We build automated pallet lines and also supply other line builders, who fit our vehicles into their own systems.
We need a driverless electric counterbalance forklift truck that works among people, indoors, on level concrete.

1. Carry 1,800 kg with its centre 610 mm in front of the fork face.
2. Take pallets of 1,219 x 1,016 and 1,200 x 800 mm from any side, with nobody resetting the forks. Pallets stand up to 80 mm out of line.
3. Set pallets down at 4,000 mm. Some conveyor ends are 1,400 mm high and stand under mezzanines; the mast must not extend there.
4. Lowered, pass a door 2,350 mm high. Width at most 1,500 mm with the load centred, length to the fork face at most 2,100 mm, turning radius at the tail at most 1,650 mm.
5. Travel loaded at 2.5 m/s with the forks low. See people on every side, and stop without tipping or dropping the load. ISO 3691-4 applies.
6. Weigh at most 5,800 kg empty, for our customers' floors.
7. Run on 48 V. Our chargers give 200 A through contacts near the floor on the truck's left; a full charge may take 2.5 hours.
8. Attachments fit a fork carriage to ISO 2328 class 2, 407 mm high. The truck talks to our traffic software by Wi-Fi.
9. Line builders service it themselves. Tyres, battery and covers must come off with hand tools and a pallet stacker.
10. We take 100 a year. The factory cost should stay under 90,000 euros a truck, with at most 60,000 euros of tooling for the whole product.

The maker is a heavy steel fabricator with its own machine shop. At this volume it cannot have steel sections rolled specially.

**Design reasoning**

**Balancing 1,800 kg**

The load decides the layout. With the fork face 434 mm in front of the drive axle, its centre lies 1,044 mm out, so it pulls with 1,800 x 1.044 = 1,879 kg m. A truck of 5,248 kg balances that only if its own centre of mass is at least 358 mm behind the axle. I put the battery (400 kg) and the ballast as far back as I can and estimate 585 mm, to be confirmed on scales.

The chassis is part of the ballast: its floor is 110 mm thick, its sides 80 and its rear wall 55. Above the steering lie six plates of 95 mm, 0.299 m² x 0.57 m x 7,850 = 1,340 kg. An iron casting in the same space would weigh about 1,220 kg and need a pattern, so I flame-cut plates and clamp them with four studs.

Loaded, about 1,030 kg stays on the rear wheels. If those did the driving and braking, at a grip of 0.5 the truck could slow at only 0.7 m/s² and would need 4.4 m to stop from 2.5 m/s. I therefore drive both front wheels, each with its own motor and a bought 24:1 wheel gearbox. Rolling resistance at 2 % of 7,048 kg is 1,383 N, or 140 N m a wheel; each drive is rated at 430.

A steered rear axle that stops at 70 degrees would turn in about 1,660 mm, over the limit. One turntable on the centre line, 1,160 mm behind the drive axle, turns 90 degrees each way and pivots the truck about the middle of its front axle. It carries two free tyres side by side. Empty, 26 kN stands on them; with a grip of 0.7 and tyres 102 wide, turning on the spot scrubs with 0.7 x 26,000 x 0.102/4 = 464 N m. One tyre 204 wide would need twice that. The gearmotor gives 700 through a 4:1 gear pair. A second pinion turns an absolute encoder.

**Reaching 4 m from under a 2.35 m door**

A two-stage mast fails. With rails 2,250 long and the overlap that the rollers need, it gives about 1,690 mm of extension on top of a free lift to 1,820 mm, 3,510 together. Three nested stages of 2,004 mm rails give 1,577 + 2 x 1,446.5 = 4,470 mm.

A central ram with chains first lifts the carriage alone, for the conveyors under mezzanines. Two 45 mm rams then raise the middle stage, whose chains pull up the inner one. They need about 50 kN, to be confirmed by weighing, and give 50.8 at 16 MPa and 60.4 at the relief valve's 19.

The middle and inner rails must carry rollers on both sides of a web, and nobody will roll that section for us. Welding it from strips puts a bead in the corner, where the rollers run 0.5 to 1 mm off the web. So I mill the I-sections from S690QL plate, which turns more than half of it into chips. The outer rails could be sawn from channel, but its S355 is too soft for them, so they are milled from the same steel.

On tracks of unhardened S355 I would allow 820 MPa. The carriage rollers stand 345 mm apart and the load hangs 812 mm in front of the chains, so it presses each with 17.66 x 812/345/2 = 20.8 kN; forks and frame bring that to about 22. On a line 30 long and a roller of 89.4 diameter that is 780 MPa. This couple bends the inner rail's full section with 7.6 kN m / 164,000 mm³ = 46 MPa. At full side shift up to 77 % of the load presses on one side's rollers, and the tracks take about 970 MPa.

In the outer rails the middle stage's foot rollers stand 442 mm below the upper ones at full lift, with the load 1,020 mm in front of the rams: 17.66 x 1,020/442/2 = 20.4 kN each, or about 21 with the stages. At full side shift up to 67 % falls on one side, which makes 28 kN and about 880 MPa. S690QL has a tensile strength of 760 MPa against 470, and that lifts the 820 to about 1,300. The rails are welded preheated and with little heat, so that their tracks keep this strength.

The mast rocks on a 60 mm beam across the drive axle. Two cylinders, 907 mm above it, hold it: load, carriage and mast pull with about 21 kN m, or 23 kN, against the 97 that the pair pulls with at 16 MPa.

**Finding and holding the pallet**

Each fork slides on its bars, from 152 mm apart inside to 994 over the outsides, moved by its own cylinder. The whole frame shifts 100 mm each way on greased bronze shoes. Sensors in the fork tips, two cameras and two pallet sensors find the pockets; a flap on each shank reports a seated pallet.

The forks are 122 x 40 mm 42CrMo4, cut from plate, milled, welded to their hooks and then hardened. Half the load at 630 mm gives 5.56 kN m / 32,500 mm³ = 171 MPa. The tip sensor's lead is potted in a side groove close to the neutral axis, where it costs almost no strength.

**Seeing feet, stopping softly**

Three floor scanners, at the left front and both rear corners, look out through a slit above the steel base guard. The front one needs room, so the left toe swells to 684 mm from the centre line against 606 on the right. Two more scanners look down the flanks from a tube arch, and one on top navigates.

The spring brakes hold 2 x 50 x 24 = 2,400 N m, which stops the loaded truck at 0.17 g. With the forks low its rear wheels lift at about 0.21 g. The margin is thin, so a scanner or stop button first brakes the motors on a watched ramp of 1.4 m/s² and then closes the brakes. With the forks above 500 mm the safety controller allows 0.3 m/s, and above the free lift 0.1 m/s and 1 degree of forward tilt.

**Covers without injection moulds**

An injection mould for one flank, over a metre long, would use up the tooling money. The shells, hood and light strips are vacuum-formed and routed; signal lenses and hood grips are printed in resin. Brackets are laser-cut and bent, and structural plates flame-cut, welded and then machined where they seat something. Cylinders, gearboxes, motors, slewing ring, chains, scanners and all electrics but one small lamp board are bought.

Hoses and the carriage cable run over grooved sheaves of 52 mm tread radius in the mast, and a tension bar on the inner stage keeps them taut. All leads of the hood end in one keyed plug; pulled, it reads as a stop.

**Building it and opening it again**

The chassis is welded first, then takes steering, drives, ballast, hydraulics and electrics. The mast is nested on the bench and lowered onto its beam; shift frame, forks, arch, battery and shells follow. To change a front wheel, the hood and that side's shell come off first; then three bolts, and on the left the scanner's plug, free the front corner of the guard, which slides off sideways. The battery has fork pockets and leaves on the right, once the hood, both shells, its two bolts and a door of under 19 kg are off.

**Check against the brief**

1. Load: fork and rail stresses are met, at full side shift too: the forks' 171 MPa triple to 513 under the ISO 2330 proof load, where hardened 42CrMo4 yields at about 650; the hardest pressed tracks take about 970 MPa, and S690QL bears about 1,300. How the tracks wear is to be tested.
2. Pallets: met for size and offset, with adjustable forks and 100 mm of shift. The fork tips stand 267 mm out behind a pallet that is only 800 deep, so it needs free room there. Finding them reliably is to be tested.
3. Lift: height met, 4,470 mm against 4,000; the rams' force awaits the weighing, friction included. The mast stays down until 1,577. The backrest does not: its top is 1,372 above the forks, so at a 1,400 conveyor it stands at 2,772. Where a mezzanine is lower than that, the need is missed. The backrest must be cut to suit, yet still back the tallest load; the buyer has to name that load and the lowest clear height. Below 1,400 + 902 = 2,302 the camera brackets stand in the way as well.
4. Size: met, against 2,350 high, 1,500 wide, 2,100 long and a 1,650 turn. Height is 2,104 mm, and 2,118 tilted fully back. Width is 1,339 from the left toe to the right scanner's visor, and up to 1,397 with the frame shifted. Length to the fork face is 1,869 with the mast upright. The tail turns in about 1,475; the fork tips sweep up to 1,574 with the frame centred.
5. Speed: met with the forks trailing, 3 m/s; missed with the forks leading, where it is held to 2. To lift that limit, the front scanner's field must be proven for 2.5²/(2 x 1.4) = 2.2 m of braking in front of the load, which itself ends 434 + 1,219 - 235 = 1,418 mm ahead of the scanner: 3.65 m, plus the run until the motors respond. Stopping, scanner cover and ISO 3691-4 are to be tested. So is the pallet's grip on leading forks, which must hold a full load at 0.17 g and a light one at up to 0.23, as the same brakes then stop less mass. A power loss with the forks raised closes the brakes at once, and the rear wheels may hop by an estimated 10 mm at creep speed. With the load right up and tilted forward they lift at 0.06 g, so the truck would tip only once they had risen 0.06 x 1,160 = 70 mm. This stays open: with the forks raised the brakes must close more softly, below the g at which the wheels lift, and the hop is to be measured. Empty, the truck tips sideways at about 0.36 g, so it slows in curves.
6. Mass: met by calculation, 5,248 kg against 5,800; the scales must confirm it.
7. Supply: met for 48 V and the contacts, low on the left. The charging time isn't shown: 400 Ah at 200 A takes 2 hours, without any taper at the end, for which the battery's maker must prove half an hour enough.
8. Interfaces: met for the 407 mm carriage. The centre post ends flush with the fork bars, without a cover; with one 3 mm thick and its screw heads it would stand 6 mm in front of them, and an attachment would need that much room between its hooks. The computer has Wi-Fi but stands under a steel cover, so its antenna sits on a plate on the arch. It is 45 mm high, as the navigation scanner's beam passes 105 above that plate. Its reach is to be tested, and the traffic software's protocol to be asked of the buyer.
9. Service: met by layout for wheels and covers; times are to be tested. Missed for the battery with a usual pallet stacker: its pockets span 320 mm, such forks about 560, and the guard leaves only 72 under it for the legs. It needs a lifting adapter, or the buyer a stacker that fits; which one does he have? Missed for the tyres themselves: they come off with their wheels, but only a workshop press parts the two. Question to the buyer: would exchange wheels with fresh tyres pressed on do?
10. Cost: not costed, nor is the tooling; quotes must show both against 90,000 and 60,000 euros. Plate ballast, formed shells, printed lenses and bought cylinders serve it; the rails, milled from dearer S690QL, work against it.

The shorter backrest, the front scanner's field, softer brakes and an adapter for the battery are not in the model that follows yet, and they hold up its release.

design.py (build123d, millimetres) builds the pieces and their assembly, and ends with product, the parts list, where each made piece names the folder of its shop programs. Its other words: bodies: what moves as one, the first standing still; joins: how the copies of a body hold; joints: a tree, each at 0 in the pose drawn; stops: copies that meet at the end of a range; loops: pins that close a linkage; couples: gears, screws, belts and cables; rolls: how it runs on the floor; cables: drawn only; order: each copy with the way it comes from, and how far; show: about six seconds of the product at work; along: threaded on before the wire is fixed; carries: the load of its use; yearly: how many are made in a year; spec: the ratings, loads, sizes and flows of such a product; drives: what moves each axis; tools: tool points with their payload. Part 1 of 6:

FILE: design.py
"""Automated guided counterbalance forklift, 1,800 kg: x = 0 at the drive axle, forks toward -x, its left side toward -y."""

import functools
import math
from bisect import bisect
from itertools import accumulate

from build123d import *


SIDES = (-1, 1)  # left, right
PLAY, PILOT_PLAY, PIN_PLAY = 0.2, 0.06, 0.03  # on greased slides; on the diameter of a pilot, and of a pin

# Running gear: press-on tyres 16 x 6 x 10.5 and 10.5 x 4 x 6.5 inches
TYRE_D, TYRE_W, RIM_D, TYRE_Y = 406, 152, 266.7, 376
AXLE_Z = TYRE_D / 2
MOTOR_OFFSET, MOTOR_RISE = 186, 20
HUB_PILOT, WHEEL_DISC, WHEEL_BOLT_R, WHEEL_BOLTS = 90, 25, 70, 7
WHEEL_PAD_Z, WHEEL_PAD_R, WHEEL_LEAD = 102, 96, 22
GEARBOX_W, GEARBOX_SEAT, DRIVE_PILOT = 44, 26, 100
GEARBOX_BOLTS = [(u, s * v) for u, v in ((135, 100), (215, 95), (280, 35)) for s in SIDES]
MOTOR_BOLTS = [(a * 79, b * 79) for a in SIDES for b in SIDES]
MOTOR_FLANGE, MOTOR_L, BRAKE_L, MOTOR_SHAFT = 15, 180, 45, 24
STEER_X = 1160
REAR_TYRE_D, REAR_TYRE_W, REAR_RIM_D, REAR_Y = 267, 102, 165.1, 36
REAR_Z = REAR_TYRE_D / 2
REAR_BEARING, REAR_SEATS, REAR_AXLE_D = (45, 85, 19), (4, 67), 50  # bearing 6209
AXLE_THREAD, AXLE_THREAD_L, GEAR_BORE = 40, 15.5, 120
K6, M7, N7, TYRE_FIT = 0.005, 0.008, 0.012, 0.045  # interference on the radius: shaft seats, seats in the rear hubs and in the sheaves, press-on tyres
CARRIER_T, TURNTABLE_Z, TURNTABLE_T = 50, 290, 25
MODULE, GEAR_TEETH, PINION_TEETH, GEAR_W, PINION_W, BACKLASH = 4, 72, 18, 35, 40, 0.2
GEAR_Z, PINION_Z, PINION_BORE, KEY_W, KEY_TO = TURNTABLE_Z + TURNTABLE_T, 312, 25, 8, 15.8  # key to DIN 6885
PINION_Y = MODULE * (GEAR_TEETH + PINION_TEETH) / 2
RING_H, RING_SEAT, RING_INNER_R, RING_OUTER_R = 45, 34, 93, 131
RING_D, RING_BORE, RING_RECESS, RING_LAND, GEAR_SPIGOT = 290, 150, 3, 226, 4  # the ring is centred in the deck, and the gear in the ring
STEER_MOTOR_R, STEER_ENCODER_R, STEER_PILOT, STEER_FLANGE = 68, 42, 60, 15
GEAR_GUARD_X, GEAR_GUARD_Y, GEAR_GUARD_Z, GEAR_GUARD_T = 156, 228, 296, 2
GEAR_GUARD_SCREWS = [(s * (GEAR_GUARD_X + 15), 120) for s in SIDES]

# Chassis
PAN_Z, PAN_T, BAND_H = 72, 6, 50
FLOOR_Z, FLOOR_T, WALL_T, REAR_WALL_T = PAN_Z + PAN_T, 110, 30, 55  # floor and rear wall are part of the ballast
BULKHEAD_X, REAR_WALL_X, FRAME_END, FRAME_Y, SIDE_T, FRAME_TOP = 440, 900, 1250, 420, 80, 1050
BAY_X = BULKHEAD_X + WALL_T
CHEEK_Y, DECK_Z, DECK_T, BEAM_D = 298, 400, 50, 60
DRIVE_Y, DECK_TOP, RING_Z = CHEEK_Y + WALL_T, DECK_Z + DECK_T, DECK_Z + RING_RECESS
HUB_FACE = TYRE_Y + WHEEL_PAD_Z - DRIVE_Y
WEIGHT_T, WEIGHTS, WEIGHT_SLOTS = 95, 6, (170, 110)  # steering motor and encoder get their air, and come out toward the tail, through the slots
WEIGHT_STUDS = [(x, s * 330) for x in (975, 1255) for s in SIDES]
DECK_CLAMP_HOLES = [(x, s * 270) for x in (950, 1290) for s in SIDES]  # hold the deck on the machine's table
FLOOR_BOLTS, CHEEK_BOLT_X = [(x, s * 360) for x in (520, 700, 860) for s in SIDES], (340, 410)
PAN_BOLTS = FLOOR_BOLTS + [(x, s * (CHEEK_Y + WALL_T / 2)) for x in CHEEK_BOLT_X for s in SIDES]
BATTERY_TOP, BATTERY_BOLTS = 900, [(s * 380, 820) for s in SIDES]
PLUG_AT, PLUG_TOP = (850, 340), 830  # in a recess of the battery, right behind its door
DOOR_END, DOOR_TOP, DOOR_T, DOOR_BOLTS = 895, 940, 6, [(x, z) for x in (530, 840) for z in (165, 975)]
CABLE_WINDOW, RISER_D = (160, 300, 1075, 1205), 70

# Base guard: the middle lines of its bands, with their corner radii
BAND_R, BAND_NOSE, BAND_SEAMS = 62, -297, (310, 1187)
NOSE_END, FRONT_SEAMS = 315, (-512, 365)
LEFT_NOSE = [(BAND_NOSE, -NOSE_END), (BAND_NOSE, -687, BAND_R), (BAND_SEAMS[0], -600)]
RIGHT_NOSE = [(BAND_NOSE, NOSE_END), (BAND_NOSE, 600, BAND_R), (BAND_SEAMS[0], 600)]
LEFT_NOSE_BAND, RIGHT_NOSE_BAND = ([(BAND_NOSE, y + s), *nose[1:]] for nose, y, s in zip((LEFT_NOSE, RIGHT_NOSE), FRONT_SEAMS, SIDES))
SIDE_BAND = [(BAND_SEAMS[0] + 2, 600), (BAND_SEAMS[1] - 2, 582)]
TAIL_BAND = [(BAND_SEAMS[1], -582), (1358, -579, 110), (1445, 0, 1400), (1358, 579, 110), (BAND_SEAMS[1], 582)]
TOE_ANGLE = math.degrees(math.atan2(LEFT_NOSE_BAND[2][1] - LEFT_NOSE_BAND[1][1], LEFT_NOSE_BAND[2][0] - BAND_NOSE))
GUARD_Z, GUARD_TOP, GUARD_RUN, GUARD_SCREW_Z = 165, 295, 590, (205, 240, 275)
GUARD_WINDOW_D, GUARD_WINDOW_Z, GUARD_POST_Y, GUARD_POST_T = 25, 198, -410, 20
# Each nose is stiffened by a beam, hangs on an arm of the chassis and comes off sideways for a tyre change
WELL_X, WELL_Y, NOSE_HEEL_Y, NOSE_BEAM, ARM_T, NOSE_BOLTS = (-178, 212), 538, 420, 40, 25, [(235, 445), (235, 540), (288, 492)]
ARM_Z, REAR_WELL = FLOOR_Z + NOSE_BEAM, (145, 262)  # the steered wheels slide off their axle in the rear well
CHARGER_X, CHARGER_L, CHARGER_Y = 540, 310, -549
CHARGER_BOLTS = [(CHARGER_X + s * 120, CHARGER_Y) for s in SIDES]

# Shell. Rows: z, nose x, nose depth, nose fullness, half width, swell of the left toe, taper a metre, tail x, tail fullness
SKIN = [
    (140, -303, 150, 4.5, 602, 76, 20, 1438, 4.3),
    (280, -303, 150, 4.5, 602, 76, 20, 1438, 4.3),
    (300, -303, 150, 4.5, 600, 76, 20, 1438, 4.3),
    (330, -301, 150, 4.2, 588, 86, 20, 1436, 4.2),
    (365, -296, 150, 3.8, 575, 88, 20, 1434, 4.1),
    (395, -277, 150, 3.3, 567, 70, 20, 1433, 4),
    (418, -220, 150, 2.8, 564, 32, 20, 1433, 4),
    (440, -155, 150, 2.4, 561, 8, 20, 1433, 4),
    (465, -90, 150, 2.2, 560, 0, 20, 1433, 4),
    (500, -20, 150, 2.1, 559, 0, 20, 1433, 4),
    (560, 48, 150, 2, 559, 0, 20, 1433, 4),
    (660, 102, 150, 2, 559, 0, 20, 1433, 4),
    (850, 130, 150, 2, 559, 0, 20, 1427, 4),
    (1000, 151, 148, 2, 552, 0, 20, 1405, 4),
    (1120, 168, 140, 2, 539, 0, 20, 1372, 4),
    (1240, 183, 125, 2, 517, 0, 8, 1316, 4),
    (1300, 191, 115, 2, 506, 0, 8, 1258, 4),
    (1340, 196, 110, 2, 498, 0, 8, 1198, 4),
    (1365, 199, 105, 2, 492, 0, 8, 1140, 3.9),
    (1390, 202, 100, 2, 485, 0, 8, 1050, 3.8),
    (1415, 205, 100, 2, 477, 0, 8, 860, 3.7),
    (1440, 205, 100, 2, 468, 0, 8, 710, 3.6),
    (1470, 205, 100, 2, 455, 0, 8, 590, 3.5),
    (1510, 205, 100, 2, 434, 0, 8, 460, 3.5),
    (1570, 205, 100, 2, 398, 0, 8, 280, 3.5),
]
NOSE_Y, TAIL_DEPTH, TOE_END, TOE_RUN = 400, 300, 290, 520
SKIN_T, PANEL_T, GLUE = 6, 3, 0.1
LAP, TAIL_LAP = SKIN_T + GLUE, SKIN_T + 0.3  # hood and tail lie one lap deeper than side shells and light strips
SKIRT_Z, SHELL_EDGE_Y, TAIL_START, STRIP_SEAM, STRIP_EDGE_Y, STRIP_LOW = 185, 432, 1070, 1100, 485.5, 955
TAIL_LOW, STRIP_LAND = STRIP_LOW + 7, 1.5
SHELL_SEAM = [(1202, SKIRT_Z), (1202, 930, 600), (1086, 1257)]
SHELL_TOP = [(880, 1285, 2000), (600, 1298, 2000), (292, 1298), (292, 1260, 12), (-400, 1260)]
SIDE_STRIP = [(295, 1300), (600, 1300, 2000), (880, 1287, 2000), (STRIP_SEAM - 2, 1258), (STRIP_SEAM - 2, 1314), (880, 1342, 2000), (600, 1361, 2000), (305, 1361, 8)]
STRIP_TOP, STRIP_FOOT = (490, 1362, 330, 1405), (506, 1390, 285, 1418)  # in plan: half width, corner x, corner radius, tail x
HOOD_SLOPE, HOOD_CHORD, HOOD = 20, 1335, [(-201, 493), (640, 493, 330), (810, 398, 600), (944, 256, 170), (992, 0, 400)]  # seen square to its slope
PANEL_SLOPE, PANEL_CHORD, PANEL = 25, 1571, [(-137, 30, 20), (26, 36, 600), (523, 170, 300), (789, 70, 60)]
SIGNAL_LEDS, GASKET_T = [(455, 462), (1130, 435)], 1.5
HOOD_STOP, HOOD_LATCH, HOOD_BUTTON, DISPLAY_X, HOOD_STAY_X = (1120, 385), (1205, 372), (1135, 32), 1250, 470
SHELL_STAY_X, TAIL_STAY_X, STAY_T, STAY_W, STAY_FOOT, STAY_TAB = (600, 960), 1130, 3, 40, 85, 40
TONGUE_X, TOE_TONGUE_X, TONGUE_Z, TONGUE_W, TONGUE_T, TONGUE_PLAY, TONGUE_LAP, TOE_RESTS = (345, 820), -100, 235, 30, 6, 1, 9.5, (200, 400)
TOE_PLUG, ISOLATOR_HOLE = (490, 219), 50
LOOM_Y, LOOM_MOUNT_X, HOOD_MOUNTS = -185, (1040, 840, 640), [(1090, 160), (500, 160)]  # the hood's leads are tied under it
HOOD_WINDOW_D, HOOD_WINDOW_X, HOOD_WINDOW_DROP = 20, range(330, 1090, 40), (26, 18)  # under the top edges of the side and tail light strips

# Mast: rails 130 x 81 with a 12 web and 20 flanges, of S690QL. Its tracks bear 1,300 MPa; at the rated load the carriage rollers, which
# are the hardest pressed, carry 22 kN each on a line 30 long, and at full side shift 34 on one side. That is 780 and 970 MPa
RAIL_FOOT, RAIL_L, RAIL_DEPTH, RAIL_W, RAIL_WEB, RAIL_FLANGE, CHANNEL_H = 100, 2004, 130, 81, 12, 20, 55
RAIL_TOP, STAGGER, OUTER_X, OUTER_Y = RAIL_FOOT + RAIL_L, 22, -129, 325
MIDDLE_X, INNER_X, MIDDLE_Y, INNER_Y = OUTER_X - STAGGER, OUTER_X - 2 * STAGGER, 258, 205.5
OUTER_BACK, MIDDLE_BACK, INNER_BACK = (x + RAIL_DEPTH / 2 for x in (OUTER_X, MIDDLE_X, INNER_X))
ROLLER_D, ROLLER_W, ROLLER_EDGE, ROLLER_BORE, ROLLER_IN, NOTCH_L, STUB_HOLE, STUB_SHOULDER, SHIM_T = 89.4, 33, 1.5, 35, 58, 125, 25, 7, 1
TIE_T, BRACKET_T, FOOT_TIE_Z, TILT_TIE_Z, TIE_FRONT, TIE_BACK, BRACKET_FRONT = 40, 30, 400, 930, 30, 90, -190
BRACKET_Y = OUTER_Y + BRACKET_T
HEAD_PLATE = [(BRACKET_FRONT, 1864), (74, 1864, 10), (173, 1980, 10), (173, 2095, 12), (BRACKET_FRONT, 2095)]
MIDDLE_TIE_Z, CROSSHEAD_Z, INNER_FOOT_Z, INNER_TIE_Z = (270, 1300), 2054, 110, 980
SUPPORT_Y, SUPPORT_BOLT_X, CAP_H, SHELL_BORE = 263.5, 49, 48, 66  # welded on a mandrel and bored in line
CAP_BOLTS = [(a * SUPPORT_BOLT_X, s * (SUPPORT_Y + BRACKET_T / 2)) for s in SIDES for a in SIDES]
TILT_Z, TILT_ROD_X, TILT_BASE_X, TILT_PIN, TILT_EYE, TILT_HOLE, TILT = 1110, -15, 395, 30, 30, 32, 5
RAM_X, RAM_Y, RAM_BOSS_Z, MAIN_STROKE = -24, 288, 1885, 1446.5
FREE_RAM_X, FREE_RAM_TOP, SHEAVE_R, SHEAVE_W = -172, 1170, 60, 40
MAIN_SHEAVE_X, MAIN_SHEAVE_Z, MAIN_CHAIN_Y, FREE_CHAIN_Y, HOSE_SHEAVE_Y, FREE_SHEAVE_LOW = -10, 1940, 151, 62, 105, 1264
HEAD_TIE_T, TREAD_R, TREAD_W, SHAFT_FLAT, SHAFT_FLAT_L = 80, 52, 29, 24, 50
SHEAVE_BORE, SHEAVE_SEAT, SHEAVE_BEARING_W, SHEAVE_LUG_T, SHEAVE_LUG_DROP, COLLAR_L = 35, 72, 27, 20, 38, 8.5  # bearing 3207
# Shims beside each collar and under the pin's circlip take up the scatter of plate and weld: 2 to spare between the lugs and 3 on the pin
SHEAVE_REACH = SHEAVE_BEARING_W / 2 + COLLAR_L + SHIM_T + PLAY
SHEAVE_LUG_Y = (MAIN_CHAIN_Y - SHEAVE_REACH - SHEAVE_LUG_T, MAIN_CHAIN_Y + SHEAVE_REACH)  # one on each side of a chain
MAIN_HOSE_Y, PIN_CLIP_Y = SHEAVE_LUG_Y[0] - SHEAVE_REACH, SHEAVE_LUG_Y[1] + SHEAVE_LUG_T + 2 * SHIM_T + PLAY
COLLAR_Y = (MAIN_HOSE_Y + SHEAVE_BEARING_W / 2, MAIN_CHAIN_Y - SHEAVE_BEARING_W / 2 - COLLAR_L, MAIN_CHAIN_Y + SHEAVE_BEARING_W / 2)
SHEAVE_SHIM_Y = (COLLAR_Y[0] + COLLAR_L, COLLAR_Y[1] - SHIM_T, COLLAR_Y[2] + COLLAR_L, *(SHEAVE_LUG_Y[1] + SHEAVE_LUG_T + k * SHIM_T for k in (0, 1)))
HOSE_LIP, HOSE_GROOVES, KEEPER_Z, KEEPER_W = 69, [(-16, 1), (4, 16)], (72, 90), 40
ANCHOR_L, ADJUSTER_RISE = 75, 75  # 60 of each adjuster are free thread, for 2 % of chain wear
STOP_LUG_Z, CARRIAGE_STOP_T, CARRIAGE_STOP_SCREWS, HEAD_TIE_Z = 871, 20, [(-84, 148), (-84, 182)], RAIL_TOP - 10 - HEAD_TIE_T  # 6 past the full free lift
SHAFT_CLIP, BORE_CLIP, CLIP_PLAY, CLIP_EDGE = (33, 1.5), (75, 2.5), 0.1, 4.5  # groove diameter and ring thickness, to DIN 471 and DIN 472
CROSSHEAD_BOLTS = [(-20, s * y) for y in (MAIN_CHAIN_Y, 232) for s in SIDES]
LIGHT_BAR_Z, LIGHT_BAR_L, LIGHT_BAR_TAB, LIGHT_BAR_SCREWS = 1412, 1356, 483, (-150, -125)
PALLET_SENSOR_Z, SENSOR_PLATE_Z, SWITCH_BOX, HOSE_CLAMP, BLEED_Z = 552, 1480, (10, 1880), (55, 945), 1720
WIRE_AT, WIRE_TAB_Z, WIRE_TAB_T = (-262, 200), 170, 10  # the height encoder's wire
TYRE_BAR_X, TYRE_BAR_END, TYRE_BAR_LAP, TYRE_BAR_Z, TYRE_BAR_H, TYRE_BAR_T = -286, 450, 40, 186, 35, 6  # in front of the right drive wheel

# The lines that run over sheaves are clamped on the outer mast, on the tension bar of the inner stage and on the carriage
LINE_D, LIFT_HOSE_D, TWIN_W, TWIN_H, TWIN_WEB, TWIN_WALL = 10, 16, 30, 27, 10, 3
MAIN_CLAMP_Y, FREE_CLAMP_Y, CLAMP_POST_T, MAST_CLAMP_Z, CARRIAGE_CLAMP_X, CARRIAGE_CLAMP_Z = 86, 106, 12, 1130, -256.5, 843
TENSION_X, TENSION_Z, TENSION_T, TENSION_H, TENSION_L, TENSION_STUD_Y, TENSION_STUD_L, TENSION_STUD_IN = -91, 340, 20, 40, 270, 122, 260, 25
TENSION_STUDS = [(TENSION_X, s * TENSION_STUD_Y) for s in SIDES]
HOSE_NOTCH, HOSE_HOLE, HOSE_HOLE_X, CABLE_HOLE, CABLE_HOLE_AT = (-105, 86), 34, -239, 16, (-257, 56)
TEE_Y, TEE_TURN, TEE_L, TEE_H, TEE_SCREWS = 10, 12, 60, 28, [(s * 19, 0) for s in SIDES]

# Carriage and forks: bars to ISO 2328 class 2, 407 high with 16 x 13 lips
FORK_TOP, FORK_LOW, FREE_LIFT = 460, 45, 1577
FORK_FACE, FORK_L, FORK_W, FORK_T, FORK_TIP_T, FORK_HEAD, HEEL_R = -434, 1067, 122, 40, 30, 1160, 15
FORK_Y, FORK_IN, FORK_OUT, SIDE_SHIFT = 265, 137, 436, 100
TIP_SLOT_L, TIP_SLOT_H, TIP_SENSOR_L, TIP_SENSOR_T, TIP_CHAMFER, TIP_HOLE_RUN, FORK_THREAD_L = 70, 13, 63, 11.6, 22, 100, 22
GROOVE_W, GROOVE_DEPTH, GROOVE_TOP, GROOVE_BENDS, POCKET_RUN, POCKET_L, POCKET_DEPTH, POCKET_R = 12, 10, 1122, (35, 20), 140, 43, 22, 4.5
LEAD_D, LEAD_DEPTH, LEAD_SPACING, PLUG_WAY_D, PLUG_WAY_DEPTH = 5, 6.5, 5.4, 11, 14  # the tip sensor's M8 plug is pushed through to the pocket
CARRIAGE_Z, BAR_SPAN, BAR_H, BAR_T, BAR_L, LIP_W, LIP_H, NOTCH_PITCH = 847, 407, 105, 40, 1070, 16, 13, 90
HOOK_W, HOOK_D, HOOK_H, HOOK_LIP, HOOK_THROAT, HOOK_PLAY = 100, 37, 55, 11, LIP_W + 1, 2  # a fork hangs on its upper hook; the lower one has play
UPPER_HOOK_Z, LOWER_HOOK_Z = CARRIAGE_Z + BAR_SPAN / 2 + PLAY, CARRIAGE_Z - BAR_SPAN / 2 - HOOK_PLAY
BAR_X, LIP_NOTCHES, LIP_NOTCH_W = FORK_FACE + FORK_T + PLAY, 11, 16
BAR_BACK, WINDOW = BAR_X + BAR_T, BAR_SPAN - 2 * BAR_H
GUIDE_X, GUIDE_T, GUIDE_H, GUIDE_L, GUIDE_SPAN = BAR_BACK + 8, 40, 80, 710, 317
SHOE_L, SHOE_W, SHOE_H, SHOE_FLOOR, SHOE_EAR, HOOK_Y = 100, 52, 20, 4, 8, 195
SHOE_PLAY, SHOE_DROP, SHIFT_HOOK_H, GREASE_W, GREASE_DEPTH = 0.6, 0.4, 26, 6, 1.5  # the frame hangs on its upper shoes; the lower ones stand clear below
CARRIAGE_Y, CARRIAGE_FOOT, CARRIAGE_ROLLER_Z, ANCHOR_BAR_Z, ANCHOR_BAR_T = 159, 570, (600, 945), 800, 25
SHIFT_X, SPREAD_X, SPREAD_DZ, POST_W = -301, -371, 44, 50
# A spread rod only pushes and pulls its fork: its sleeve floats 4 each way in the lug, twice the play of the hooks
LUG_W, LUG_H, LUG_BACK, LUG_HOLE, ROD_SLEEVE_D, ROD_WASHER, ROD_STUD_L = 40, 52, 22, 24, 16, (13, 35, 5), 69
ROD_SLEEVE_L = LUG_W + 2 * PLAY
SPREAD_END = POST_W / 2 + FORK_Y - ROD_SLEEVE_L / 2 - ROD_WASHER[2]
FLAP_PIVOT, FLAP_LEAN, FLAP_W, FLAP_T, FLAP_FACE, FLAP_BACK, FLAP_DROP = (-412, 1138), 5, 160, 3, 26, 16, 690
FLAP_SHUT = FLAP_LEAN + 0.09  # pushed this far, its lower edge lies on the fork's face
FLAP_SCREWS, FLAP_SIDE_SCREWS = [(s * 66, z) for s in SIDES for z in (-10, 8)], [(6, -68 - 116 * k) for k in range(5)]
STRUT_TOP, STRUT_DROP, STRUT_BACK, STRUT_Y, STRUT_PIVOT_L = (-372, 626), 672, 6, 92, 50
FLAP_SWITCH_X, FLAP_SWITCH_Y, FLAP_SWITCH_Z, FLAP_SWITCH_L, SWITCH_TAB_T, SWITCH_TAB_SCREW_Y = -398, 69, 602, 55, 4, (15, 37)
REST_X, REST_DEPTH, REST_T, REST_FOOT, REST_BAR_Z, REST_BOLT_Z = -420, 80, 10, 645, 1207, (CARRIAGE_Z - 153, CARRIAGE_Z + 153)
REST_TOP, REST_PLATE_W, REST_SLAT_Y, TIE_MOUNT_Z = FORK_TOP + 1372, 336, (230, 384), (722, 832, 974)
SELECTOR_X, SELECTOR_SCREWS, SHIFT_HOSE = -263, [(-258, s * 30) for s in SIDES], (-268, 80)
CAMERA_SCREWS, CAMERA_AT, CAMERA_DIP = [(-356, 1340), (-390, 1293), (-356, 1248)], (-150, 1305), 35
CAMERA_L, CAMERA_H, CAMERA_W = 96, 70, 62

# Sensor arch, of 50 x 3 tube
ARCH_Y, ARCH_D, ARCH_WALL, ARCH_R, ARCH_KNEE, ARCH_SLOPE, ARCH_LOWER, ARCH_UPPER = 485, 50, 3, 150, (17, 1555), 47, 365, 535
ARCH_FOOT = (ARCH_KNEE[0] + ARCH_LOWER * math.cos(math.radians(ARCH_SLOPE)), ARCH_KNEE[1] - ARCH_LOWER * math.sin(math.radians(ARCH_SLOPE)))
ARCH_TOP = (ARCH_KNEE[0] + ARCH_UPPER * math.cos(math.radians(ARCH_SLOPE)), ARCH_KNEE[1] + ARCH_UPPER * math.sin(math.radians(ARCH_SLOPE)))
ARCH_OUT, GUSSET_T, TAB_T, GUSSET_BOLT_Z = ARCH_Y + ARCH_D / 2, 10, 6, (1170, 1215)
GUSSET_Y = ARCH_Y - ARCH_D / 2 - GUSSET_T
SCANNER_R, SCANNER_BACK, SCANNER_H, SCANNER_HOLES, SCANNER_EARS = 56, 55, 150, [(s * 22, 62) for s in SIDES], [(v, 55) for v in (-30, 0)]
SIDE_SCANNER, SIDE_SCANNER_Y, SHELF_Z, LIDAR_AT = (217, 1567), 498, 1639, (500, 1935)
FLOOR_SCANNERS = [(-235, -615.5, 225), (1300, -495, -45), (1300, 495, 45)]  # x, y, heading; each rear one looks along its flank and across the tail
SCAN_PLANE, SCANNER_SLOT, SCANNER_RECESS = 118, 20, 10  # the plane's height over a scanner's base; the bracket's slots; the step in the nose beam
FLOOR_SCAN_Z = [(FLOOR_Z + BAND_H + top) / 2 for top in (GUARD_Z, SKIRT_Z, SKIRT_Z)]  # each floor scanner looks through the middle of its slit
LAMP_AT, LAMP_R, LAMP_TAB, REAR_LAMP_AT, REAR_LAMP_DIP, LIDAR_BRACKET_W = (235, 1790), 48, 42, (455, 1850), 35, 100
LAMP_TURN, LIDAR_BRACKET_T = 18, 5
STOP_AT, STOP_BOX = (134, 1330), 70

# Hydraulics and electrics
PUMP_AT, PUMP_Y, PUMP_BOLTS = (270, 800), -215, [(y, 800 + s * 135) for y in (-150, 0) for s in SIDES]
TANK_Y, TANK_Z, TANK_BOLTS = (-280, 110), (985, 1225), [(-297, 1030), (-297, 1190), (127, 1030), (127, 1190)]
VALVE_AT, VALVE_BOLTS, VALVE_PORTS = (-70, 560), [(-70 + s * 125, 560) for s in SIDES], [(415, 20), (415, -50)]
HOOD_BOLTS = [(s * 35, 1275) for s in SIDES]
TRAY_T = 10
TRAY_TOP = FRAME_TOP + TRAY_T
TRAY_BOLTS = [(x, s * (FRAME_Y + SIDE_T / 2)) for x in (520, 780, 1040) for s in SIDES]
INVERTERS = [(620, y) for y in (-285, -95, 95, 285)]
CONTACTOR, FUSE, CONVERTER, SAFETY, COMPUTER, BOARD_AT, RISER = (820, 170), (820, 10), (820, -290), (1000, -140), (1130, -130), (1070, 120), (850, -135)
CHARGE_CONTACTOR, CONTROL_FUSE, ISOLATOR = (820, 310), (760, -120), (870, 402)
ISOLATOR_H, ISOLATOR_FACE, ISOLATOR_SHAFT_Z, ISOLATOR_STUDS = 90, 83, 55, [(s * 24, 15) for s in SIDES]
FEET = {"inverter": (88, 63), "contactor": (0, 42), "fuse": (0, 45), "converter": (45, 80), "safety": (0, 72), "computer": (0, 87), "isolator": (50, 0), "board": (54, 39)}
BOARD_L, BOARD_W, BOARD_T, SPACER_H = 120, 90, 1.6, 10
TERMINALS = {"supply": (-1, -25), "safety": (-1, 0), "valves": (-1, 18), "computer": (1, -20), "signals": (1, 4), "rope": (1, 24)}  # edge of the board, y
COVER_X, COVER_L, COVER_Y, COVER_H, COVER_T = 930, 270, 240, 110, 1.5
COVER_SCREWS = [(COVER_X + COVER_L / 2, s * (COVER_Y + 16)) for s in SIDES]
BULKHEAD_TOP, TRAY_END, SOCKET_H, JUNCTION_H = 1240, 1235, 12, 30
JUNCTION_AT = [*((BULKHEAD_X + WALL_T / 2, s * 300, BULKHEAD_TOP) for s in SIDES), (60, -235, TILT_TIE_Z + TIE_T), (-388, 0, REST_BAR_Z + REST_T)]
JUNCTION_SCREWS, JUNCTION_PORTS = [(0, s * 47) for s in SIDES], [(s * 11, 19 * k - 28.5) for s in SIDES for k in range(4)]
TRUNK_D, TRUNK_Z, TRUNK_Y = 20, 17, 18
HOOD_SOCKET_AT, HOOD_SOCKET_H, HOOD_PLUG_H, GLAND_D, GLAND_L = (BULKHEAD_X + WALL_T / 2, LOOM_Y, BULKHEAD_TOP), 45, 50, 28, 12
SAFETY_PORTS, COMPUTER_PORTS, SCANNER_PORT = [(y, z) for z in (24, 46, 68, 90) for y in (-45, -15, 15, 45)], [(y, 28) for y in (-50, -25, 0, 25, 50)] + [(y, 54) for y in (-37, 37, 0)], (0, -20)


# ---------------------------------------------------------------- frames

def level(z):
    return Pos(0, 0, z)


def side(y):
    """For a plate drawn in x and z, whose thickness runs from y toward -y."""
    return Location(Plane.XZ.offset(-y))


def pair(y, t):
    """The left and the right place of a plate that is t thick outward from y."""
    return [side(-y), side(y + t)]


def across(x):
    """For a plate drawn in y and z, whose thickness runs from x toward the tail."""
    return Location(Plane.YZ.offset(x))


def aim(at, way, x_dir=None):
    return Location(Plane(at, x_dir=x_dir, z_dir=way))


def outward(x, y, z, turn=0):
    """Left and right, with z pointing away from the truck's middle and x toward the tail, raised by turn."""
    return [aim((x, s * y, z), (0, s, 0), (math.cos(math.radians(turn)), 0, math.sin(math.radians(turn)))) for s in SIDES]


def both_ways(z, t):
    """The left and the right place of a level plate that is drawn for the right side."""
    return [level(z + t) * Rot(180, 0, 0), level(z)]


def circle_of(r, count, start=0):
    return [(r * math.cos(a), r * math.sin(a)) for a in (math.radians(start + 360 * k / count) for k in range(count))]


def mirrored(points):
    """The right half of an outline, from front to rear, closed by its left half."""
    return [*points, *((p[0], -p[1], *p[2:]) for p in points[::-1] if p[1])]


def feet(kind, x=0, y=0):
    a, b = FEET[kind]
    return sorted({(x + i * a, y + k * b) for i in SIDES for k in SIDES}) if kind == "board" else [(x + s * a, y + s * b) for s in SIDES]


FLIP, HOOD_FRAME, PANEL_FRAME = Rot(180, 0, 0), Rot(0, HOOD_SLOPE, 0), Rot(0, PANEL_SLOPE, 0)
DRIVES = outward(0, DRIVE_Y, AXLE_Z, MOTOR_RISE)
MOTORS = [at * Pos(MOTOR_OFFSET, 0, -WALL_T) for at in DRIVES]
REAR_WHEELS = outward(STEER_X, REAR_Y, REAR_Z)
PINIONS = [Pos(STEER_X, s * PINION_Y, PINION_Z) for s in SIDES]
STEER_UNITS = [Pos(STEER_X, s * PINION_Y, DECK_TOP) for s in SIDES]
GEAR_GUARDS = [Pos(STEER_X, 0) * Rot(0, 0, turn) for turn in (180, 0)]
TOE = Pos(*LEFT_NOSE_BAND[1][:2]) * Rot(0, 0, TOE_ANGLE)
GUARD_POSTS = [Pos(BAND_NOSE + PAN_T / 2, GUARD_POST_Y, ARM_Z) * Rot(0, 0, -90), TOE * Pos(GUARD_RUN - 18, PAN_T / 2, ARM_Z)]
FLOOR_MOUNTS = [Pos(x, y, FLOOR_Z) * Rot(0, 0, heading - 90) for x, y, heading in FLOOR_SCANNERS]
SIDE_SCANNERS = [aim((SIDE_SCANNER[0], s * SIDE_SCANNER_Y, SIDE_SCANNER[1]), (0, s, 0), (s, 0, 0)) for s in SIDES]
SCANNERS = [*(at * level(z + SCAN_PLANE - FLOOR_Z) * Rot(0, 180, 0) for at, z in zip(FLOOR_MOUNTS, FLOOR_SCAN_Z)), *SIDE_SCANNERS, Pos(LIDAR_AT[0], 0, LIDAR_AT[1]) * Rot(0, 0, -90)]
LAMPS = [*outward(LAMP_AT[0], ARCH_OUT + TAB_T, LAMP_AT[1]), outward(REAR_LAMP_AT[0], LIDAR_BRACKET_W / 2, REAR_LAMP_AT[1], 180 - REAR_LAMP_DIP)[1]]
STOPS = outward(STOP_AT[0], ARCH_OUT + TAB_T, STOP_AT[1], 45)
ANTENNA, ANTENNA_SCREWS = Pos(ARCH_TOP[0] + ARCH_D / 2, -320, ARCH_TOP[1] + 2), [(45, 60), (45, 145)]  # on top of its plate
CAMERAS = outward(CAMERA_AT[0], BAR_L / 2 + REST_T + TAB_T, CAMERA_AT[1], -CAMERA_DIP)
CAMERA_BODIES = [CAMERAS[0], CAMERAS[1] * level(CAMERA_W) * FLIP]  # both look forward and 55 degrees down, at the forks
LIGHT_BARS, PALLET_SENSORS = outward(0, BRACKET_Y, LIGHT_BAR_Z), outward(0, OUTER_Y, PALLET_SENSOR_Z)
ROLLERS = [
    *(at * FLIP for at in outward(MIDDLE_X, OUTER_Y - RAIL_FLANGE, RAIL_TOP - ROLLER_IN)),
    *(at * FLIP for at in outward(INNER_X, MIDDLE_Y - RAIL_WEB / 2, RAIL_TOP - ROLLER_IN)),
    *outward(OUTER_X, MIDDLE_Y + RAIL_WEB / 2, RAIL_FOOT + ROLLER_IN),
    *outward(MIDDLE_X, INNER_Y + RAIL_WEB / 2, RAIL_FOOT + ROLLER_IN),
    *(at for z in CARRIAGE_ROLLER_Z for at in outward(INNER_X, CARRIAGE_Y, z)),
]
FREE_SHEAVE_Z = FREE_SHEAVE_LOW + (FORK_TOP - FORK_LOW) / 2
SHEAVE_PINS = outward(MAIN_SHEAVE_X, 0, MAIN_SHEAVE_Z)
SHEAVES = [*(at * level(y) for y in (MAIN_CHAIN_Y, MAIN_HOSE_Y) for at in SHEAVE_PINS), *(at for y in (FREE_CHAIN_Y, HOSE_SHEAVE_Y) for at in outward(FREE_RAM_X, y, FREE_SHEAVE_Z))]
JUNCTIONS, HOOD_SOCKET = [Pos(*at) for at in JUNCTION_AT], Pos(*HOOD_SOCKET_AT)
CLAMP_SEATS = [(TIE_FRONT + CLAMP_POST_T, MAIN_CLAMP_Y, MAST_CLAMP_Z, 1), (TENSION_X + TENSION_T / 2, MAIN_CLAMP_Y, TENSION_Z, 1),
               (TENSION_X - TENSION_T / 2, FREE_CLAMP_Y, TENSION_Z, -1), (CARRIAGE_CLAMP_X, FREE_CLAMP_Y, CARRIAGE_CLAMP_Z, 1)]  # x, y, z, facing aft or forward
TWIN_CLAMPS = [aim((x, s * y, z), (way, 0, 0), (0, s, 0)) for x, y, z, way in CLAMP_SEATS for s in SIDES]
TEE = Pos(TENSION_X, TEE_Y, INNER_FOOT_Z + TIE_T) * Rot(0, 0, TEE_TURN)
PENDANT, PENDANT_MAGNETS = aim((BULKHEAD_X, 400, 950), (-1, 0, 0), (0, -1, 0)), [(0, s * 60) for s in SIDES]
ANCHOR_SEATS = [(MAIN_SHEAVE_X + SHEAVE_R, MAIN_CHAIN_Y, TILT_TIE_Z, TIE_T), (MAIN_SHEAVE_X - SHEAVE_R, MAIN_CHAIN_Y, INNER_FOOT_Z, TIE_T),
                (FREE_RAM_X + SHEAVE_R, FREE_CHAIN_Y, INNER_TIE_Z, TIE_T), (FREE_RAM_X - SHEAVE_R, FREE_CHAIN_Y, ANCHOR_BAR_Z, ANCHOR_BAR_T)]  # x, y, underside, thickness
TILT_STUBS = [*outward(TILT_BASE_X, BRACKET_Y, TILT_Z), *outward(TILT_ROD_X, BRACKET_Y, TILT_Z)]
TILT_Y = BRACKET_Y + 2 + TILT_EYE / 2
TILT_CYLINDERS = [aim((TILT_BASE_X, s * TILT_Y, TILT_Z), (-1, 0, 0), (0, 0, 1)) for s in SIDES]
RAMS = [Pos(RAM_X, s * RAM_Y, FOOT_TIE_Z + TIE_T) * Rot(0, 0, s * 90) for s in SIDES]
HOOKS = [Pos(0, s * HOOK_Y, CARRIAGE_Z - drop) * Rot(turn, 0, 0) for turn, drop in ((0, 0), (180, SHOE_DROP)) for s in SIDES]
SPREAD_Z = [CARRIAGE_Z - s * SPREAD_DZ for s in SIDES]
SPREAD_CYLINDERS = [aim((SPREAD_X, -s * POST_W / 2, z), (0, s, 0), (1, 0, 0)) for s, z in zip(SIDES, SPREAD_Z)]
FLAPS = [Pos(FLAP_PIVOT[0], s * FORK_Y, FLAP_PIVOT[1]) * Rot(0, FLAP_LEAN, 0) for s in SIDES]
TIP_X, TIP_Z = FORK_FACE - FORK_L, FORK_TOP - FORK_TIP_T / 2
TIP_SCREWS, TIP_HOLE = [(TIP_X + 50, s * 32) for s in SIDES], (TIP_X + TIP_HOLE_RUN, TIP_Z)
FORK_BACK, SHANK_X, POCKET_X = FORK_FACE + FORK_T, FORK_FACE + FORK_T / 2, TIP_X + POCKET_RUN
FORKS, HOOK_BACK = [side(s * FORK_Y) for s in SIDES], FORK_BACK + HOOK_D
SWITCH_TABS = [Pos(0, s * FORK_Y, FLAP_SWITCH_Z) * across(HOOK_BACK) for s in SIDES]


def strut_foot(lean=FLAP_LEAN):
    p = (Rot(0, lean, 0) * Pos(STRUT_BACK, 0, -STRUT_DROP)).position
    return FLAP_PIVOT[0] + p.X, FLAP_PIVOT[1] + p.Z


def tilt_length(angle):
    p = (Rot(0, angle, 0) * Pos(TILT_ROD_X, 0, TILT_Z - AXLE_Z)).position
    return math.hypot(TILT_BASE_X - p.X, TILT_Z - AXLE_Z - p.Z)


STRUT_L = math.dist(STRUT_TOP, strut_foot())
STRUT_PUSH = STRUT_L - math.dist(STRUT_TOP, strut_foot(FLAP_LEAN - FLAP_SHUT))
STRUT_WAY = ((strut_foot()[0] - STRUT_TOP[0]) / STRUT_L, 0, (strut_foot()[1] - STRUT_TOP[1]) / STRUT_L)
STRUTS = [aim((STRUT_TOP[0], s * (FORK_Y + STRUT_Y), STRUT_TOP[1]), STRUT_WAY, (0, s, 0)) for s in SIDES]


# ---------------------------------------------------------------- sketches and features

def outline(points):
    """A polygon. A third number rounds that corner; a negative one relieves it with a round notch."""
    with BuildSketch() as sketch:
        Polygon(*(p[:2] for p in points), align=None)
        for x, y, r in (p for p in points if len(p) > 2):
            if r > 0:
                fillet(sketch.vertices().sort_by_distance((x, y, 0))[0], r)
            else:
                with Locations((x, y)):
                    Circle(-r, mode=Mode.SUBTRACT)
    return sketch.sketch


def rectangle(x0, x1, y0, y1, r=0):
    return [(x, y, r) if r else (x, y) for x, y in ((x0, y0), (x1, y0), (x1, y1), (x0, y1))]


def strap(path, t):
    """The outline of a strip t thick along a middle line whose corners carry their radii."""
    ways = [(Vector(*b[:2]) - Vector(*a[:2])).normalized() for a, b in zip(path, path[1:])]
    edges = ([], [])
    for p, a, b in zip(path, [ways[0], *ways], [*ways, ways[-1]]):
        left = Vector(-a.Y - b.Y, a.X + b.X) / (1 + a.dot(b))
        for edge, s in zip(edges, SIDES):
            radius = [p[2] - s * math.copysign(t / 2, a.cross(b).Z)] if len(p) > 2 else []
            edge.append((p[0] + s * left.X * t / 2, p[1] + s * left.Y * t / 2, *radius))
    return edges[0] + edges[1][::-1]


def slab(points, t, at=Location(), mode=Mode.ADD):
    extrude(at * outline(points), amount=t, dir=Plane(at).z_dir, mode=mode)


def block(x0, x1, y0, y1, z0, z1, r=0, mode=Mode.ADD):
    slab(rectangle(x0, x1, y0, y1, r), z1 - z0, level(z0), mode)


def boss(d, z0, z1, points=((0, 0),), at=Location(), mode=Mode.ADD):
    with Locations(*(at * Pos(x, y, (z0 + z1) / 2) for x, y in points)):
        Cylinder(d / 2, abs(z1 - z0), mode=mode)


def holes(d, z0, z1, points=((0, 0),), at=Location()):
    boss(d, z0, z1, points, at, Mode.SUBTRACT)


def turned(profile, at=Location(), mode=Mode.ADD):
    """Revolves a half section (radius, z) about z."""
    revolve(at * side(0) * outline(profile), Axis(at.position, Plane(at).z_dir), mode=mode)


def countersunk(d, places):
    """Seats for ISO 10642 heads, at frames whose z points out of the face."""
    for at in places:
        turned([(0, 0), (1.12 * d, 0), (0, -1.12 * d)], at, Mode.SUBTRACT)


def sockets(points, at):
    """M12 sockets, keyed."""
    boss(13, 0, SOCKET_H, points, at)


def hexagon(flats, z0, z1, mode=Mode.ADD):
    slab(circle_of(flats / math.sqrt(3), 6), z1 - z0, level(z0), mode)


def spur(teeth):
    """Involute teeth of 20 degrees, the first one on x."""
    pitch, pressure = MODULE * teeth / 2, math.radians(20)
    base, tip, root = pitch * math.cos(pressure), pitch + MODULE, pitch - 1.25 * MODULE
    involute = lambda r: math.tan(a := math.acos(min(base / r, 1))) - a
    half = lambda r: (math.pi * MODULE / 2 - BACKLASH) / (2 * pitch) + involute(pitch) - involute(r)
    radii = [max(base, root) + (tip - max(base, root)) * (k / 4) ** 1.5 for k in range(5)]
    edges = []
    for k in range(teeth):
        point = lambda r, s, n=k: Vector(r, 0).rotate(Axis.Z, math.degrees(2 * math.pi * n / teeth + s * half(r)))
        edges += [Edge.make_spline([point(r, s) for r in radii]) for s in SIDES]
        edges += [Edge.make_three_point_arc(point(tip, -1), point(tip, 0), point(tip, 1)), Edge.make_three_point_arc(point(root, 1), point(root, 0, k + 0.5), point(root, -1, k + 1))]
        edges += [Edge.make_line(point(root, s), point(base, s)) for s in SIDES if base > root]
    face = Face(Wire(edges))
    return face.fillet_2d(0.45 * MODULE, [v for v in face.vertices() if math.hypot(v.X, v.Y) < root + 0.01])


# ---------------------------------------------------------------- the skin

def even(rows, step=22):
    """Rows at even steps, on curves that pass through the given ones and never overshoot them."""
    runs = [math.hypot(b[0] - a[0], 0.6 * max(abs(b[i] - a[i]) for i in (1, 5, 7)), 3 * (b[4] - a[4])) for a, b in zip(rows, rows[1:])]
    rates = [[(v - u) / h for u, v in zip(a, b)] for a, b, h in zip(rows, rows[1:], runs)]
    slopes = [rates[0], *([2 * p * q / (p + q) if p * q > 0 else 0 for p, q in zip(a, b)] for a, b in zip(rates, rates[1:])), rates[-1]]
    ends, out = [0, *accumulate(runs)], []
    count = round(ends[-1] / step)
    for s in (i * ends[-1] / count for i in range(count + 1)):
        k = min(bisect(ends, s), len(runs)) - 1
        t, h = (s - ends[k]) / runs[k], runs[k]
        out.append([(1 + 2 * t) * (1 - t) ** 2 * a + t * (1 - t) ** 2 * h * p + t * t * (3 - 2 * t) * b + t * t * (t - 1) * h * q for a, b, p, q in zip(rows[k], rows[k + 1], slopes[k], slopes[k + 1])])
    return out


def spaced(points, count):
    run, out = [0, *accumulate(math.dist(a, b) for a, b in zip(points, points[1:]))], []
    for s in (run[-1] * i / count for i in range(count)):
        k = bisect(run, s) - 1
        out.append([a + (b - a) * (s - run[k]) / (run[k + 1] - run[k]) for a, b in zip(points[k], points[k + 1])])
    return out


def half_ring(row, toe=0, open_nose=False):
    """Points round the right half of the body at one height: 14 on the nose, 18 along the side, 29 on the tail."""
    z, nose, depth, full, half, swell, taper, tail, tail_full = row
    nose = SKIN[0][1] if open_nose else nose
    ramp = lambda run: (run + math.hypot(run, 20)) / 2
    width = lambda x: half - taper * ramp(x - TOE_END) / 1000 + toe * swell * ramp(TOE_END - x) / TOE_RUN
    turns = [(round(math.cos(k * math.pi / 400), 12), math.sin(k * math.pi / 400)) for k in range(201)]
    front = [(x := nose + (depth - 12) * (1 - c ** (2 / full)) + 12 * s ** (2 / full), NOSE_Y + (width(x) - NOSE_Y) * s ** (2 / full)) for c, s in turns]
    rear = [(x := tail - TAIL_DEPTH * (1 - s ** (2 / tail_full)), width(x) * c ** (2 / tail_full)) for c, s in turns]
    middle = [(x := front[-1][0] + (rear[0][0] - front[-1][0]) * (k / 18 - 0.1 * math.sin(k * math.pi / 9)), width(x)) for k in range(18)]
    return [Vector(x, y, z) for x, y in (*spaced(front, 14), *middle, *spaced(rear, 28), (tail, 0))]


def lofted(grid, depth, close, knots):
    """The solid that lies depth under the surface through the grid's rings; close gives the corners that shut each ring, knots the points at which its patches meet."""
    wires = []
    for i, ring in enumerate(grid):
        below, above, line = grid[max(i - 1, 0)], grid[min(i + 1, len(grid) - 1)], []
        for k, p in enumerate(ring):
            q = p + (ring[min(k + 1, len(ring) - 1)] - ring[max(k - 1, 0)]).cross(above[k] - below[k]).normalized() * depth
            line.append(q if 0 < i < len(grid) - 1 else Vector(q.X, q.Y, p.Z))
        corners = [line[-1], close(line[-1]), close(line[0]), line[0]]
        ways = {k: (line[min(k + 1, len(line) - 1)] - line[max(k - 1, 0)]) / (2 if 0 < k < len(line) - 1 else 1) for k in knots}
        arcs = [Edge.make_spline(line[a:b + 1], [ways[a], ways[b]], parameters=list(range(a, b + 1)), scale=False) for a, b in zip(knots, knots[1:])]
        wires.append(Wire([*arcs, *(Edge.make_line(a, b) for a, b in zip(corners, corners[1:]))]))
    return Solid.make_loft(wires)


@functools.cache
def flank(depth, left=False):
    """One side of the body, from its nose to past the seam."""
    solid = lofted([half_ring(row, left)[:45] for row in even(SKIN) if row[0] < 1395], depth, lambda p: Vector(p.X, NOSE_Y - 20 - depth, p.Z), (0, 18, 28, 44))
    return solid.mirror(Plane.XZ) if left else solid


@functools.cache
def hull(depth, low, high):
    """The body between two heights, from side to side round its tail."""
    halves = [half_ring(row, open_nose=True)[18:] for row in even(SKIN) if low <= row[0] <= high]
    return lofted([[*ring, *(Vector(p.X, -p.Y, p.Z) for p in ring[-2::-1])] for ring in halves], depth, lambda p: Vector(SKIN[0][1] - depth, p.Y, p.Z), (0, 10, 22, 35, 49, 62, 74, 84))


def crown(depth):
    return hull(depth, 850, 1600)


def stern(depth):
    return hull(depth, 100, 1365)


def tail_plan(edge, grow=0, front=TAIL_START - 40):
    """An edge of the light strip as seen from above, right half."""
    y, corner, r, tail = edge
    return [(front, y + grow), (corner + grow, y + grow, r + grow), (tail + grow, 0, 1200 + grow)]


def shell_outline(left):
    foot = [(-400, GUARD_TOP + 2), (TOE_END, GUARD_TOP + 2), (TOE_END, SKIRT_Z)] if left else [(-400, SKIRT_Z)]
    return [*foot, *SHELL_SEAM, *SHELL_TOP]


def on_skin(solid, start, way):
    """The frame where a ray meets the skin, with z pointing out of it and y uphill."""
    point, normal = min(solid.find_intersection_points(Axis(start, way)), key=lambda hit: (hit[0] - Vector(start)).length)
    return aim(point, normal, Vector(0, 0, 1).cross(normal))


@functools.cache
def on_hood(x, y):
    return on_skin(crown(LAP), (x, y, RAIL_TOP), (0, 0, -1))


@functools.cache
def stay_place(x, s):
    """Where a shell's stay stands on the tray (x outward, y up), and the lean of the shell there."""
    skin = stern(TAIL_LAP + SKIN_T) if x == TAIL_STAY_X else flank(SKIN_T, s < 0)
    at = Plane(on_skin(skin, (x, s * 900, TRAY_TOP + 0.7 * STAY_TAB), (0, -s, 0)))
    heel = at.origin - at.z_dir * (STAY_T / 2 + (0.3 if x == TAIL_STAY_X else 0.15))
    heel += at.y_dir * (TRAY_TOP + STAY_T / 2 - heel.Z) / at.y_dir.Z
    return aim((heel.X, heel.Y, TRAY_TOP), -at.x_dir, Vector(at.z_dir.X, at.z_dir.Y, 0)), round(math.degrees(math.asin(at.z_dir.Z)), 1)


@functools.cache
def latch_place(s):
    """Where a rear hood stay stands on the tray, the height of its knee, and the lean of the hood there."""
    at = Plane(on_hood(HOOD_LATCH[0], s * HOOD_LATCH[1]))
    knee = at.origin - at.z_dir * (SKIN_T + GASKET_T + STAY_T / 2) - at.y_dir * STAY_TAB / 2
    return aim((knee.X, knee.Y, TRAY_TOP), -at.x_dir, Vector(at.z_dir.X, at.z_dir.Y, 0)), round(knee.Z - TRAY_TOP, 1), round(math.degrees(math.asin(at.z_dir.Z)), 1)

@functools.cache
def tongue_places():
    """Where the tongues are bonded inside the skirts: along both sides, in the right toe, in the tail."""
    spots = [*((x, s) for x in TONGUE_X for s in SIDES), (TOE_TONGUE_X, 1)]
    places = [*(on_skin(flank(SKIN_T, s < 0), (x, s * 900, TONGUE_Z), (0, -s, 0)) for x, s in spots), on_skin(stern(TAIL_LAP + SKIN_T), (1600, 0, TONGUE_Z), (-1, 0, 0))]
    return [at * Pos(0, -TONGUE_Z, -TONGUE_T - 1.5 * GLUE) for at in places]


def skirt_post_places():
    """Upright behind each tongue: on the guard pan, and in the toe on the nose beam."""
    ways = [Vector(Plane(at).z_dir.X, Plane(at).z_dir.Y, 0) for at in tongue_places()]
    return [aim((at.position.X, at.position.Y, z), way, Vector(0, 0, 1).cross(way)) * level(-TONGUE_PLAY) * across(-PAN_T / 2)
            for at, way, z in zip(tongue_places(), ways, [*4 * [FLOOR_Z], ARM_Z, FLOOR_Z])]


def stay_screws():
    places = [*(stay_place(x, s)[0] for x in (*SHELL_STAY_X, TAIL_STAY_X) for s in SIDES), *(latch_place(s)[0] for s in SIDES)]
    return [at * Pos(15 - STAY_FOOT, STAY_T, 0) * Rot(-90, 0, 0) for at in places]


def hood_fittings():
    """Frames of the stop buttons, the latches, the key switch, the push button and the display."""
    return [*(on_hood(x, s * y) for x, y in (HOOD_STOP, HOOD_LATCH, HOOD_BUTTON) for s in SIDES), on_hood(DISPLAY_X, 0)]


def panel_devices():
    return hood_fittings()[:2] + hood_fittings()[4:]


def under_hood(at, r):
    """The frame of a flat face of radius r that bears on the hood from inside."""
    inside, down = crown(LAP + SKIN_T), -Plane(at).z_dir
    hits = [(start := (at * Pos(*p)).position, on_skin(inside, start, down).position) for p in circle_of(r, 6)]
    return at * level(-max((hit - start).length for start, hit in hits)) * FLIP


@functools.cache
def hood_mounts():
    """Frames of the tie mounts under the hood, the loom's first."""
    return [under_hood(on_hood(x, y), 13.5) for x, y in (*((x, LOOM_Y) for x in LOOM_MOUNT_X), *HOOD_MOUNTS)]


def signal_places():
    return [on_hood(x, s * y) for x, y in SIGNAL_LEDS for s in SIDES]


def side_shell(left):
    with BuildPart() as shell:
        slab(shell_outline(left), 300, pair(SHELL_EDGE_Y, 300)[not left])
        add(flank(0, left), mode=Mode.INTERSECT)
        add(flank(SKIN_T, left), mode=Mode.SUBTRACT)
    return shell.part


def make_left_shell():
    return side_shell(True)


@functools.cache
def right_shell_holes():
    """Frames and diameters: for the isolator's key, and for the plug in the toe."""
    return [(on_skin(flank(0, False), (ISOLATOR[0], 900, TRAY_TOP + ISOLATOR_SHAFT_Z), (0, -1, 0)), ISOLATOR_HOLE), (on_skin(flank(0, False), (-400, *TOE_PLUG), (1, 0, 0)), 10)]


def make_right_shell():
    with BuildPart() as shell:
        add(side_shell(False))
        for at, d in right_shell_holes():
            holes(d, -15, 10, at=at)
    return shell.part


def make_toe_plug():
    with BuildPart() as plug:
        block(-10, 10, -13, 13, 0.4, 2.4, 3)
        boss(9.9, -7, 0.4)
    return plug.part


def side_strip(left):
    with BuildPart() as strip:
        slab(SIDE_STRIP, 100, pair(STRIP_EDGE_Y, 100)[not left])
        add(flank(0, left), mode=Mode.INTERSECT)
        add(flank(SKIN_T, left), mode=Mode.SUBTRACT)
    return strip.part


def make_left_light_strip():
    return side_strip(True)


def make_right_light_strip():
    return side_strip(False)


@functools.cache
def strip_crest():
    """Points along the top edge of the tail's light strip, at the height where it is cut off blunt."""
    plan = outline(mirrored(tail_plan(STRIP_TOP, STRIP_LAND))).face().outer_wire()
    way = Wire(plan.edges().sort_by(Axis.X)[1:])
    crest = [on_skin(crown(0), (p.X, p.Y, RAIL_TOP), (0, 0, -1)).position for p in (way.position_at(k / 60) for k in range(61))]
    crest[len(crest) // 2] += Vector(0, 0, 0.5)  # the hollow is as flat as the cutter's end
    return crest


def make_tail_light_strip():
    crest = strip_crest()
    ways = [Vector(b.X - a.X, b.Y - a.Y) for a, b in zip([crest[0], *crest], [*crest[1:], crest[-1]])]
    with BuildPart() as strip:
        slab(mirrored(tail_plan(STRIP_FOOT, front=STRIP_SEAM)), 380, level(STRIP_LOW))
        slab(mirrored(tail_plan(STRIP_TOP)), 480, level(880), Mode.SUBTRACT)
        add(crown(0), mode=Mode.INTERSECT)
        add(crown(SKIN_T), mode=Mode.SUBTRACT)
        loft([aim(p, way, Vector(0, 0, 1).cross(way)) * outline(rectangle(-8, 8, 0, 30)) for p, way in zip(crest, ways)], mode=Mode.SUBTRACT)  # no knife edge
    return strip.part


def make_tail_shell():
    with BuildPart() as shell:
        block(TAIL_START, 1500, -700, 700, SKIRT_Z, 1320)
        slab(mirrored(tail_plan(STRIP_FOOT, -3)), 440, level(TAIL_LOW), Mode.SUBTRACT)
        add(stern(TAIL_LAP), mode=Mode.INTERSECT)
        add(stern(TAIL_LAP + SKIN_T), mode=Mode.SUBTRACT)
    return shell.part
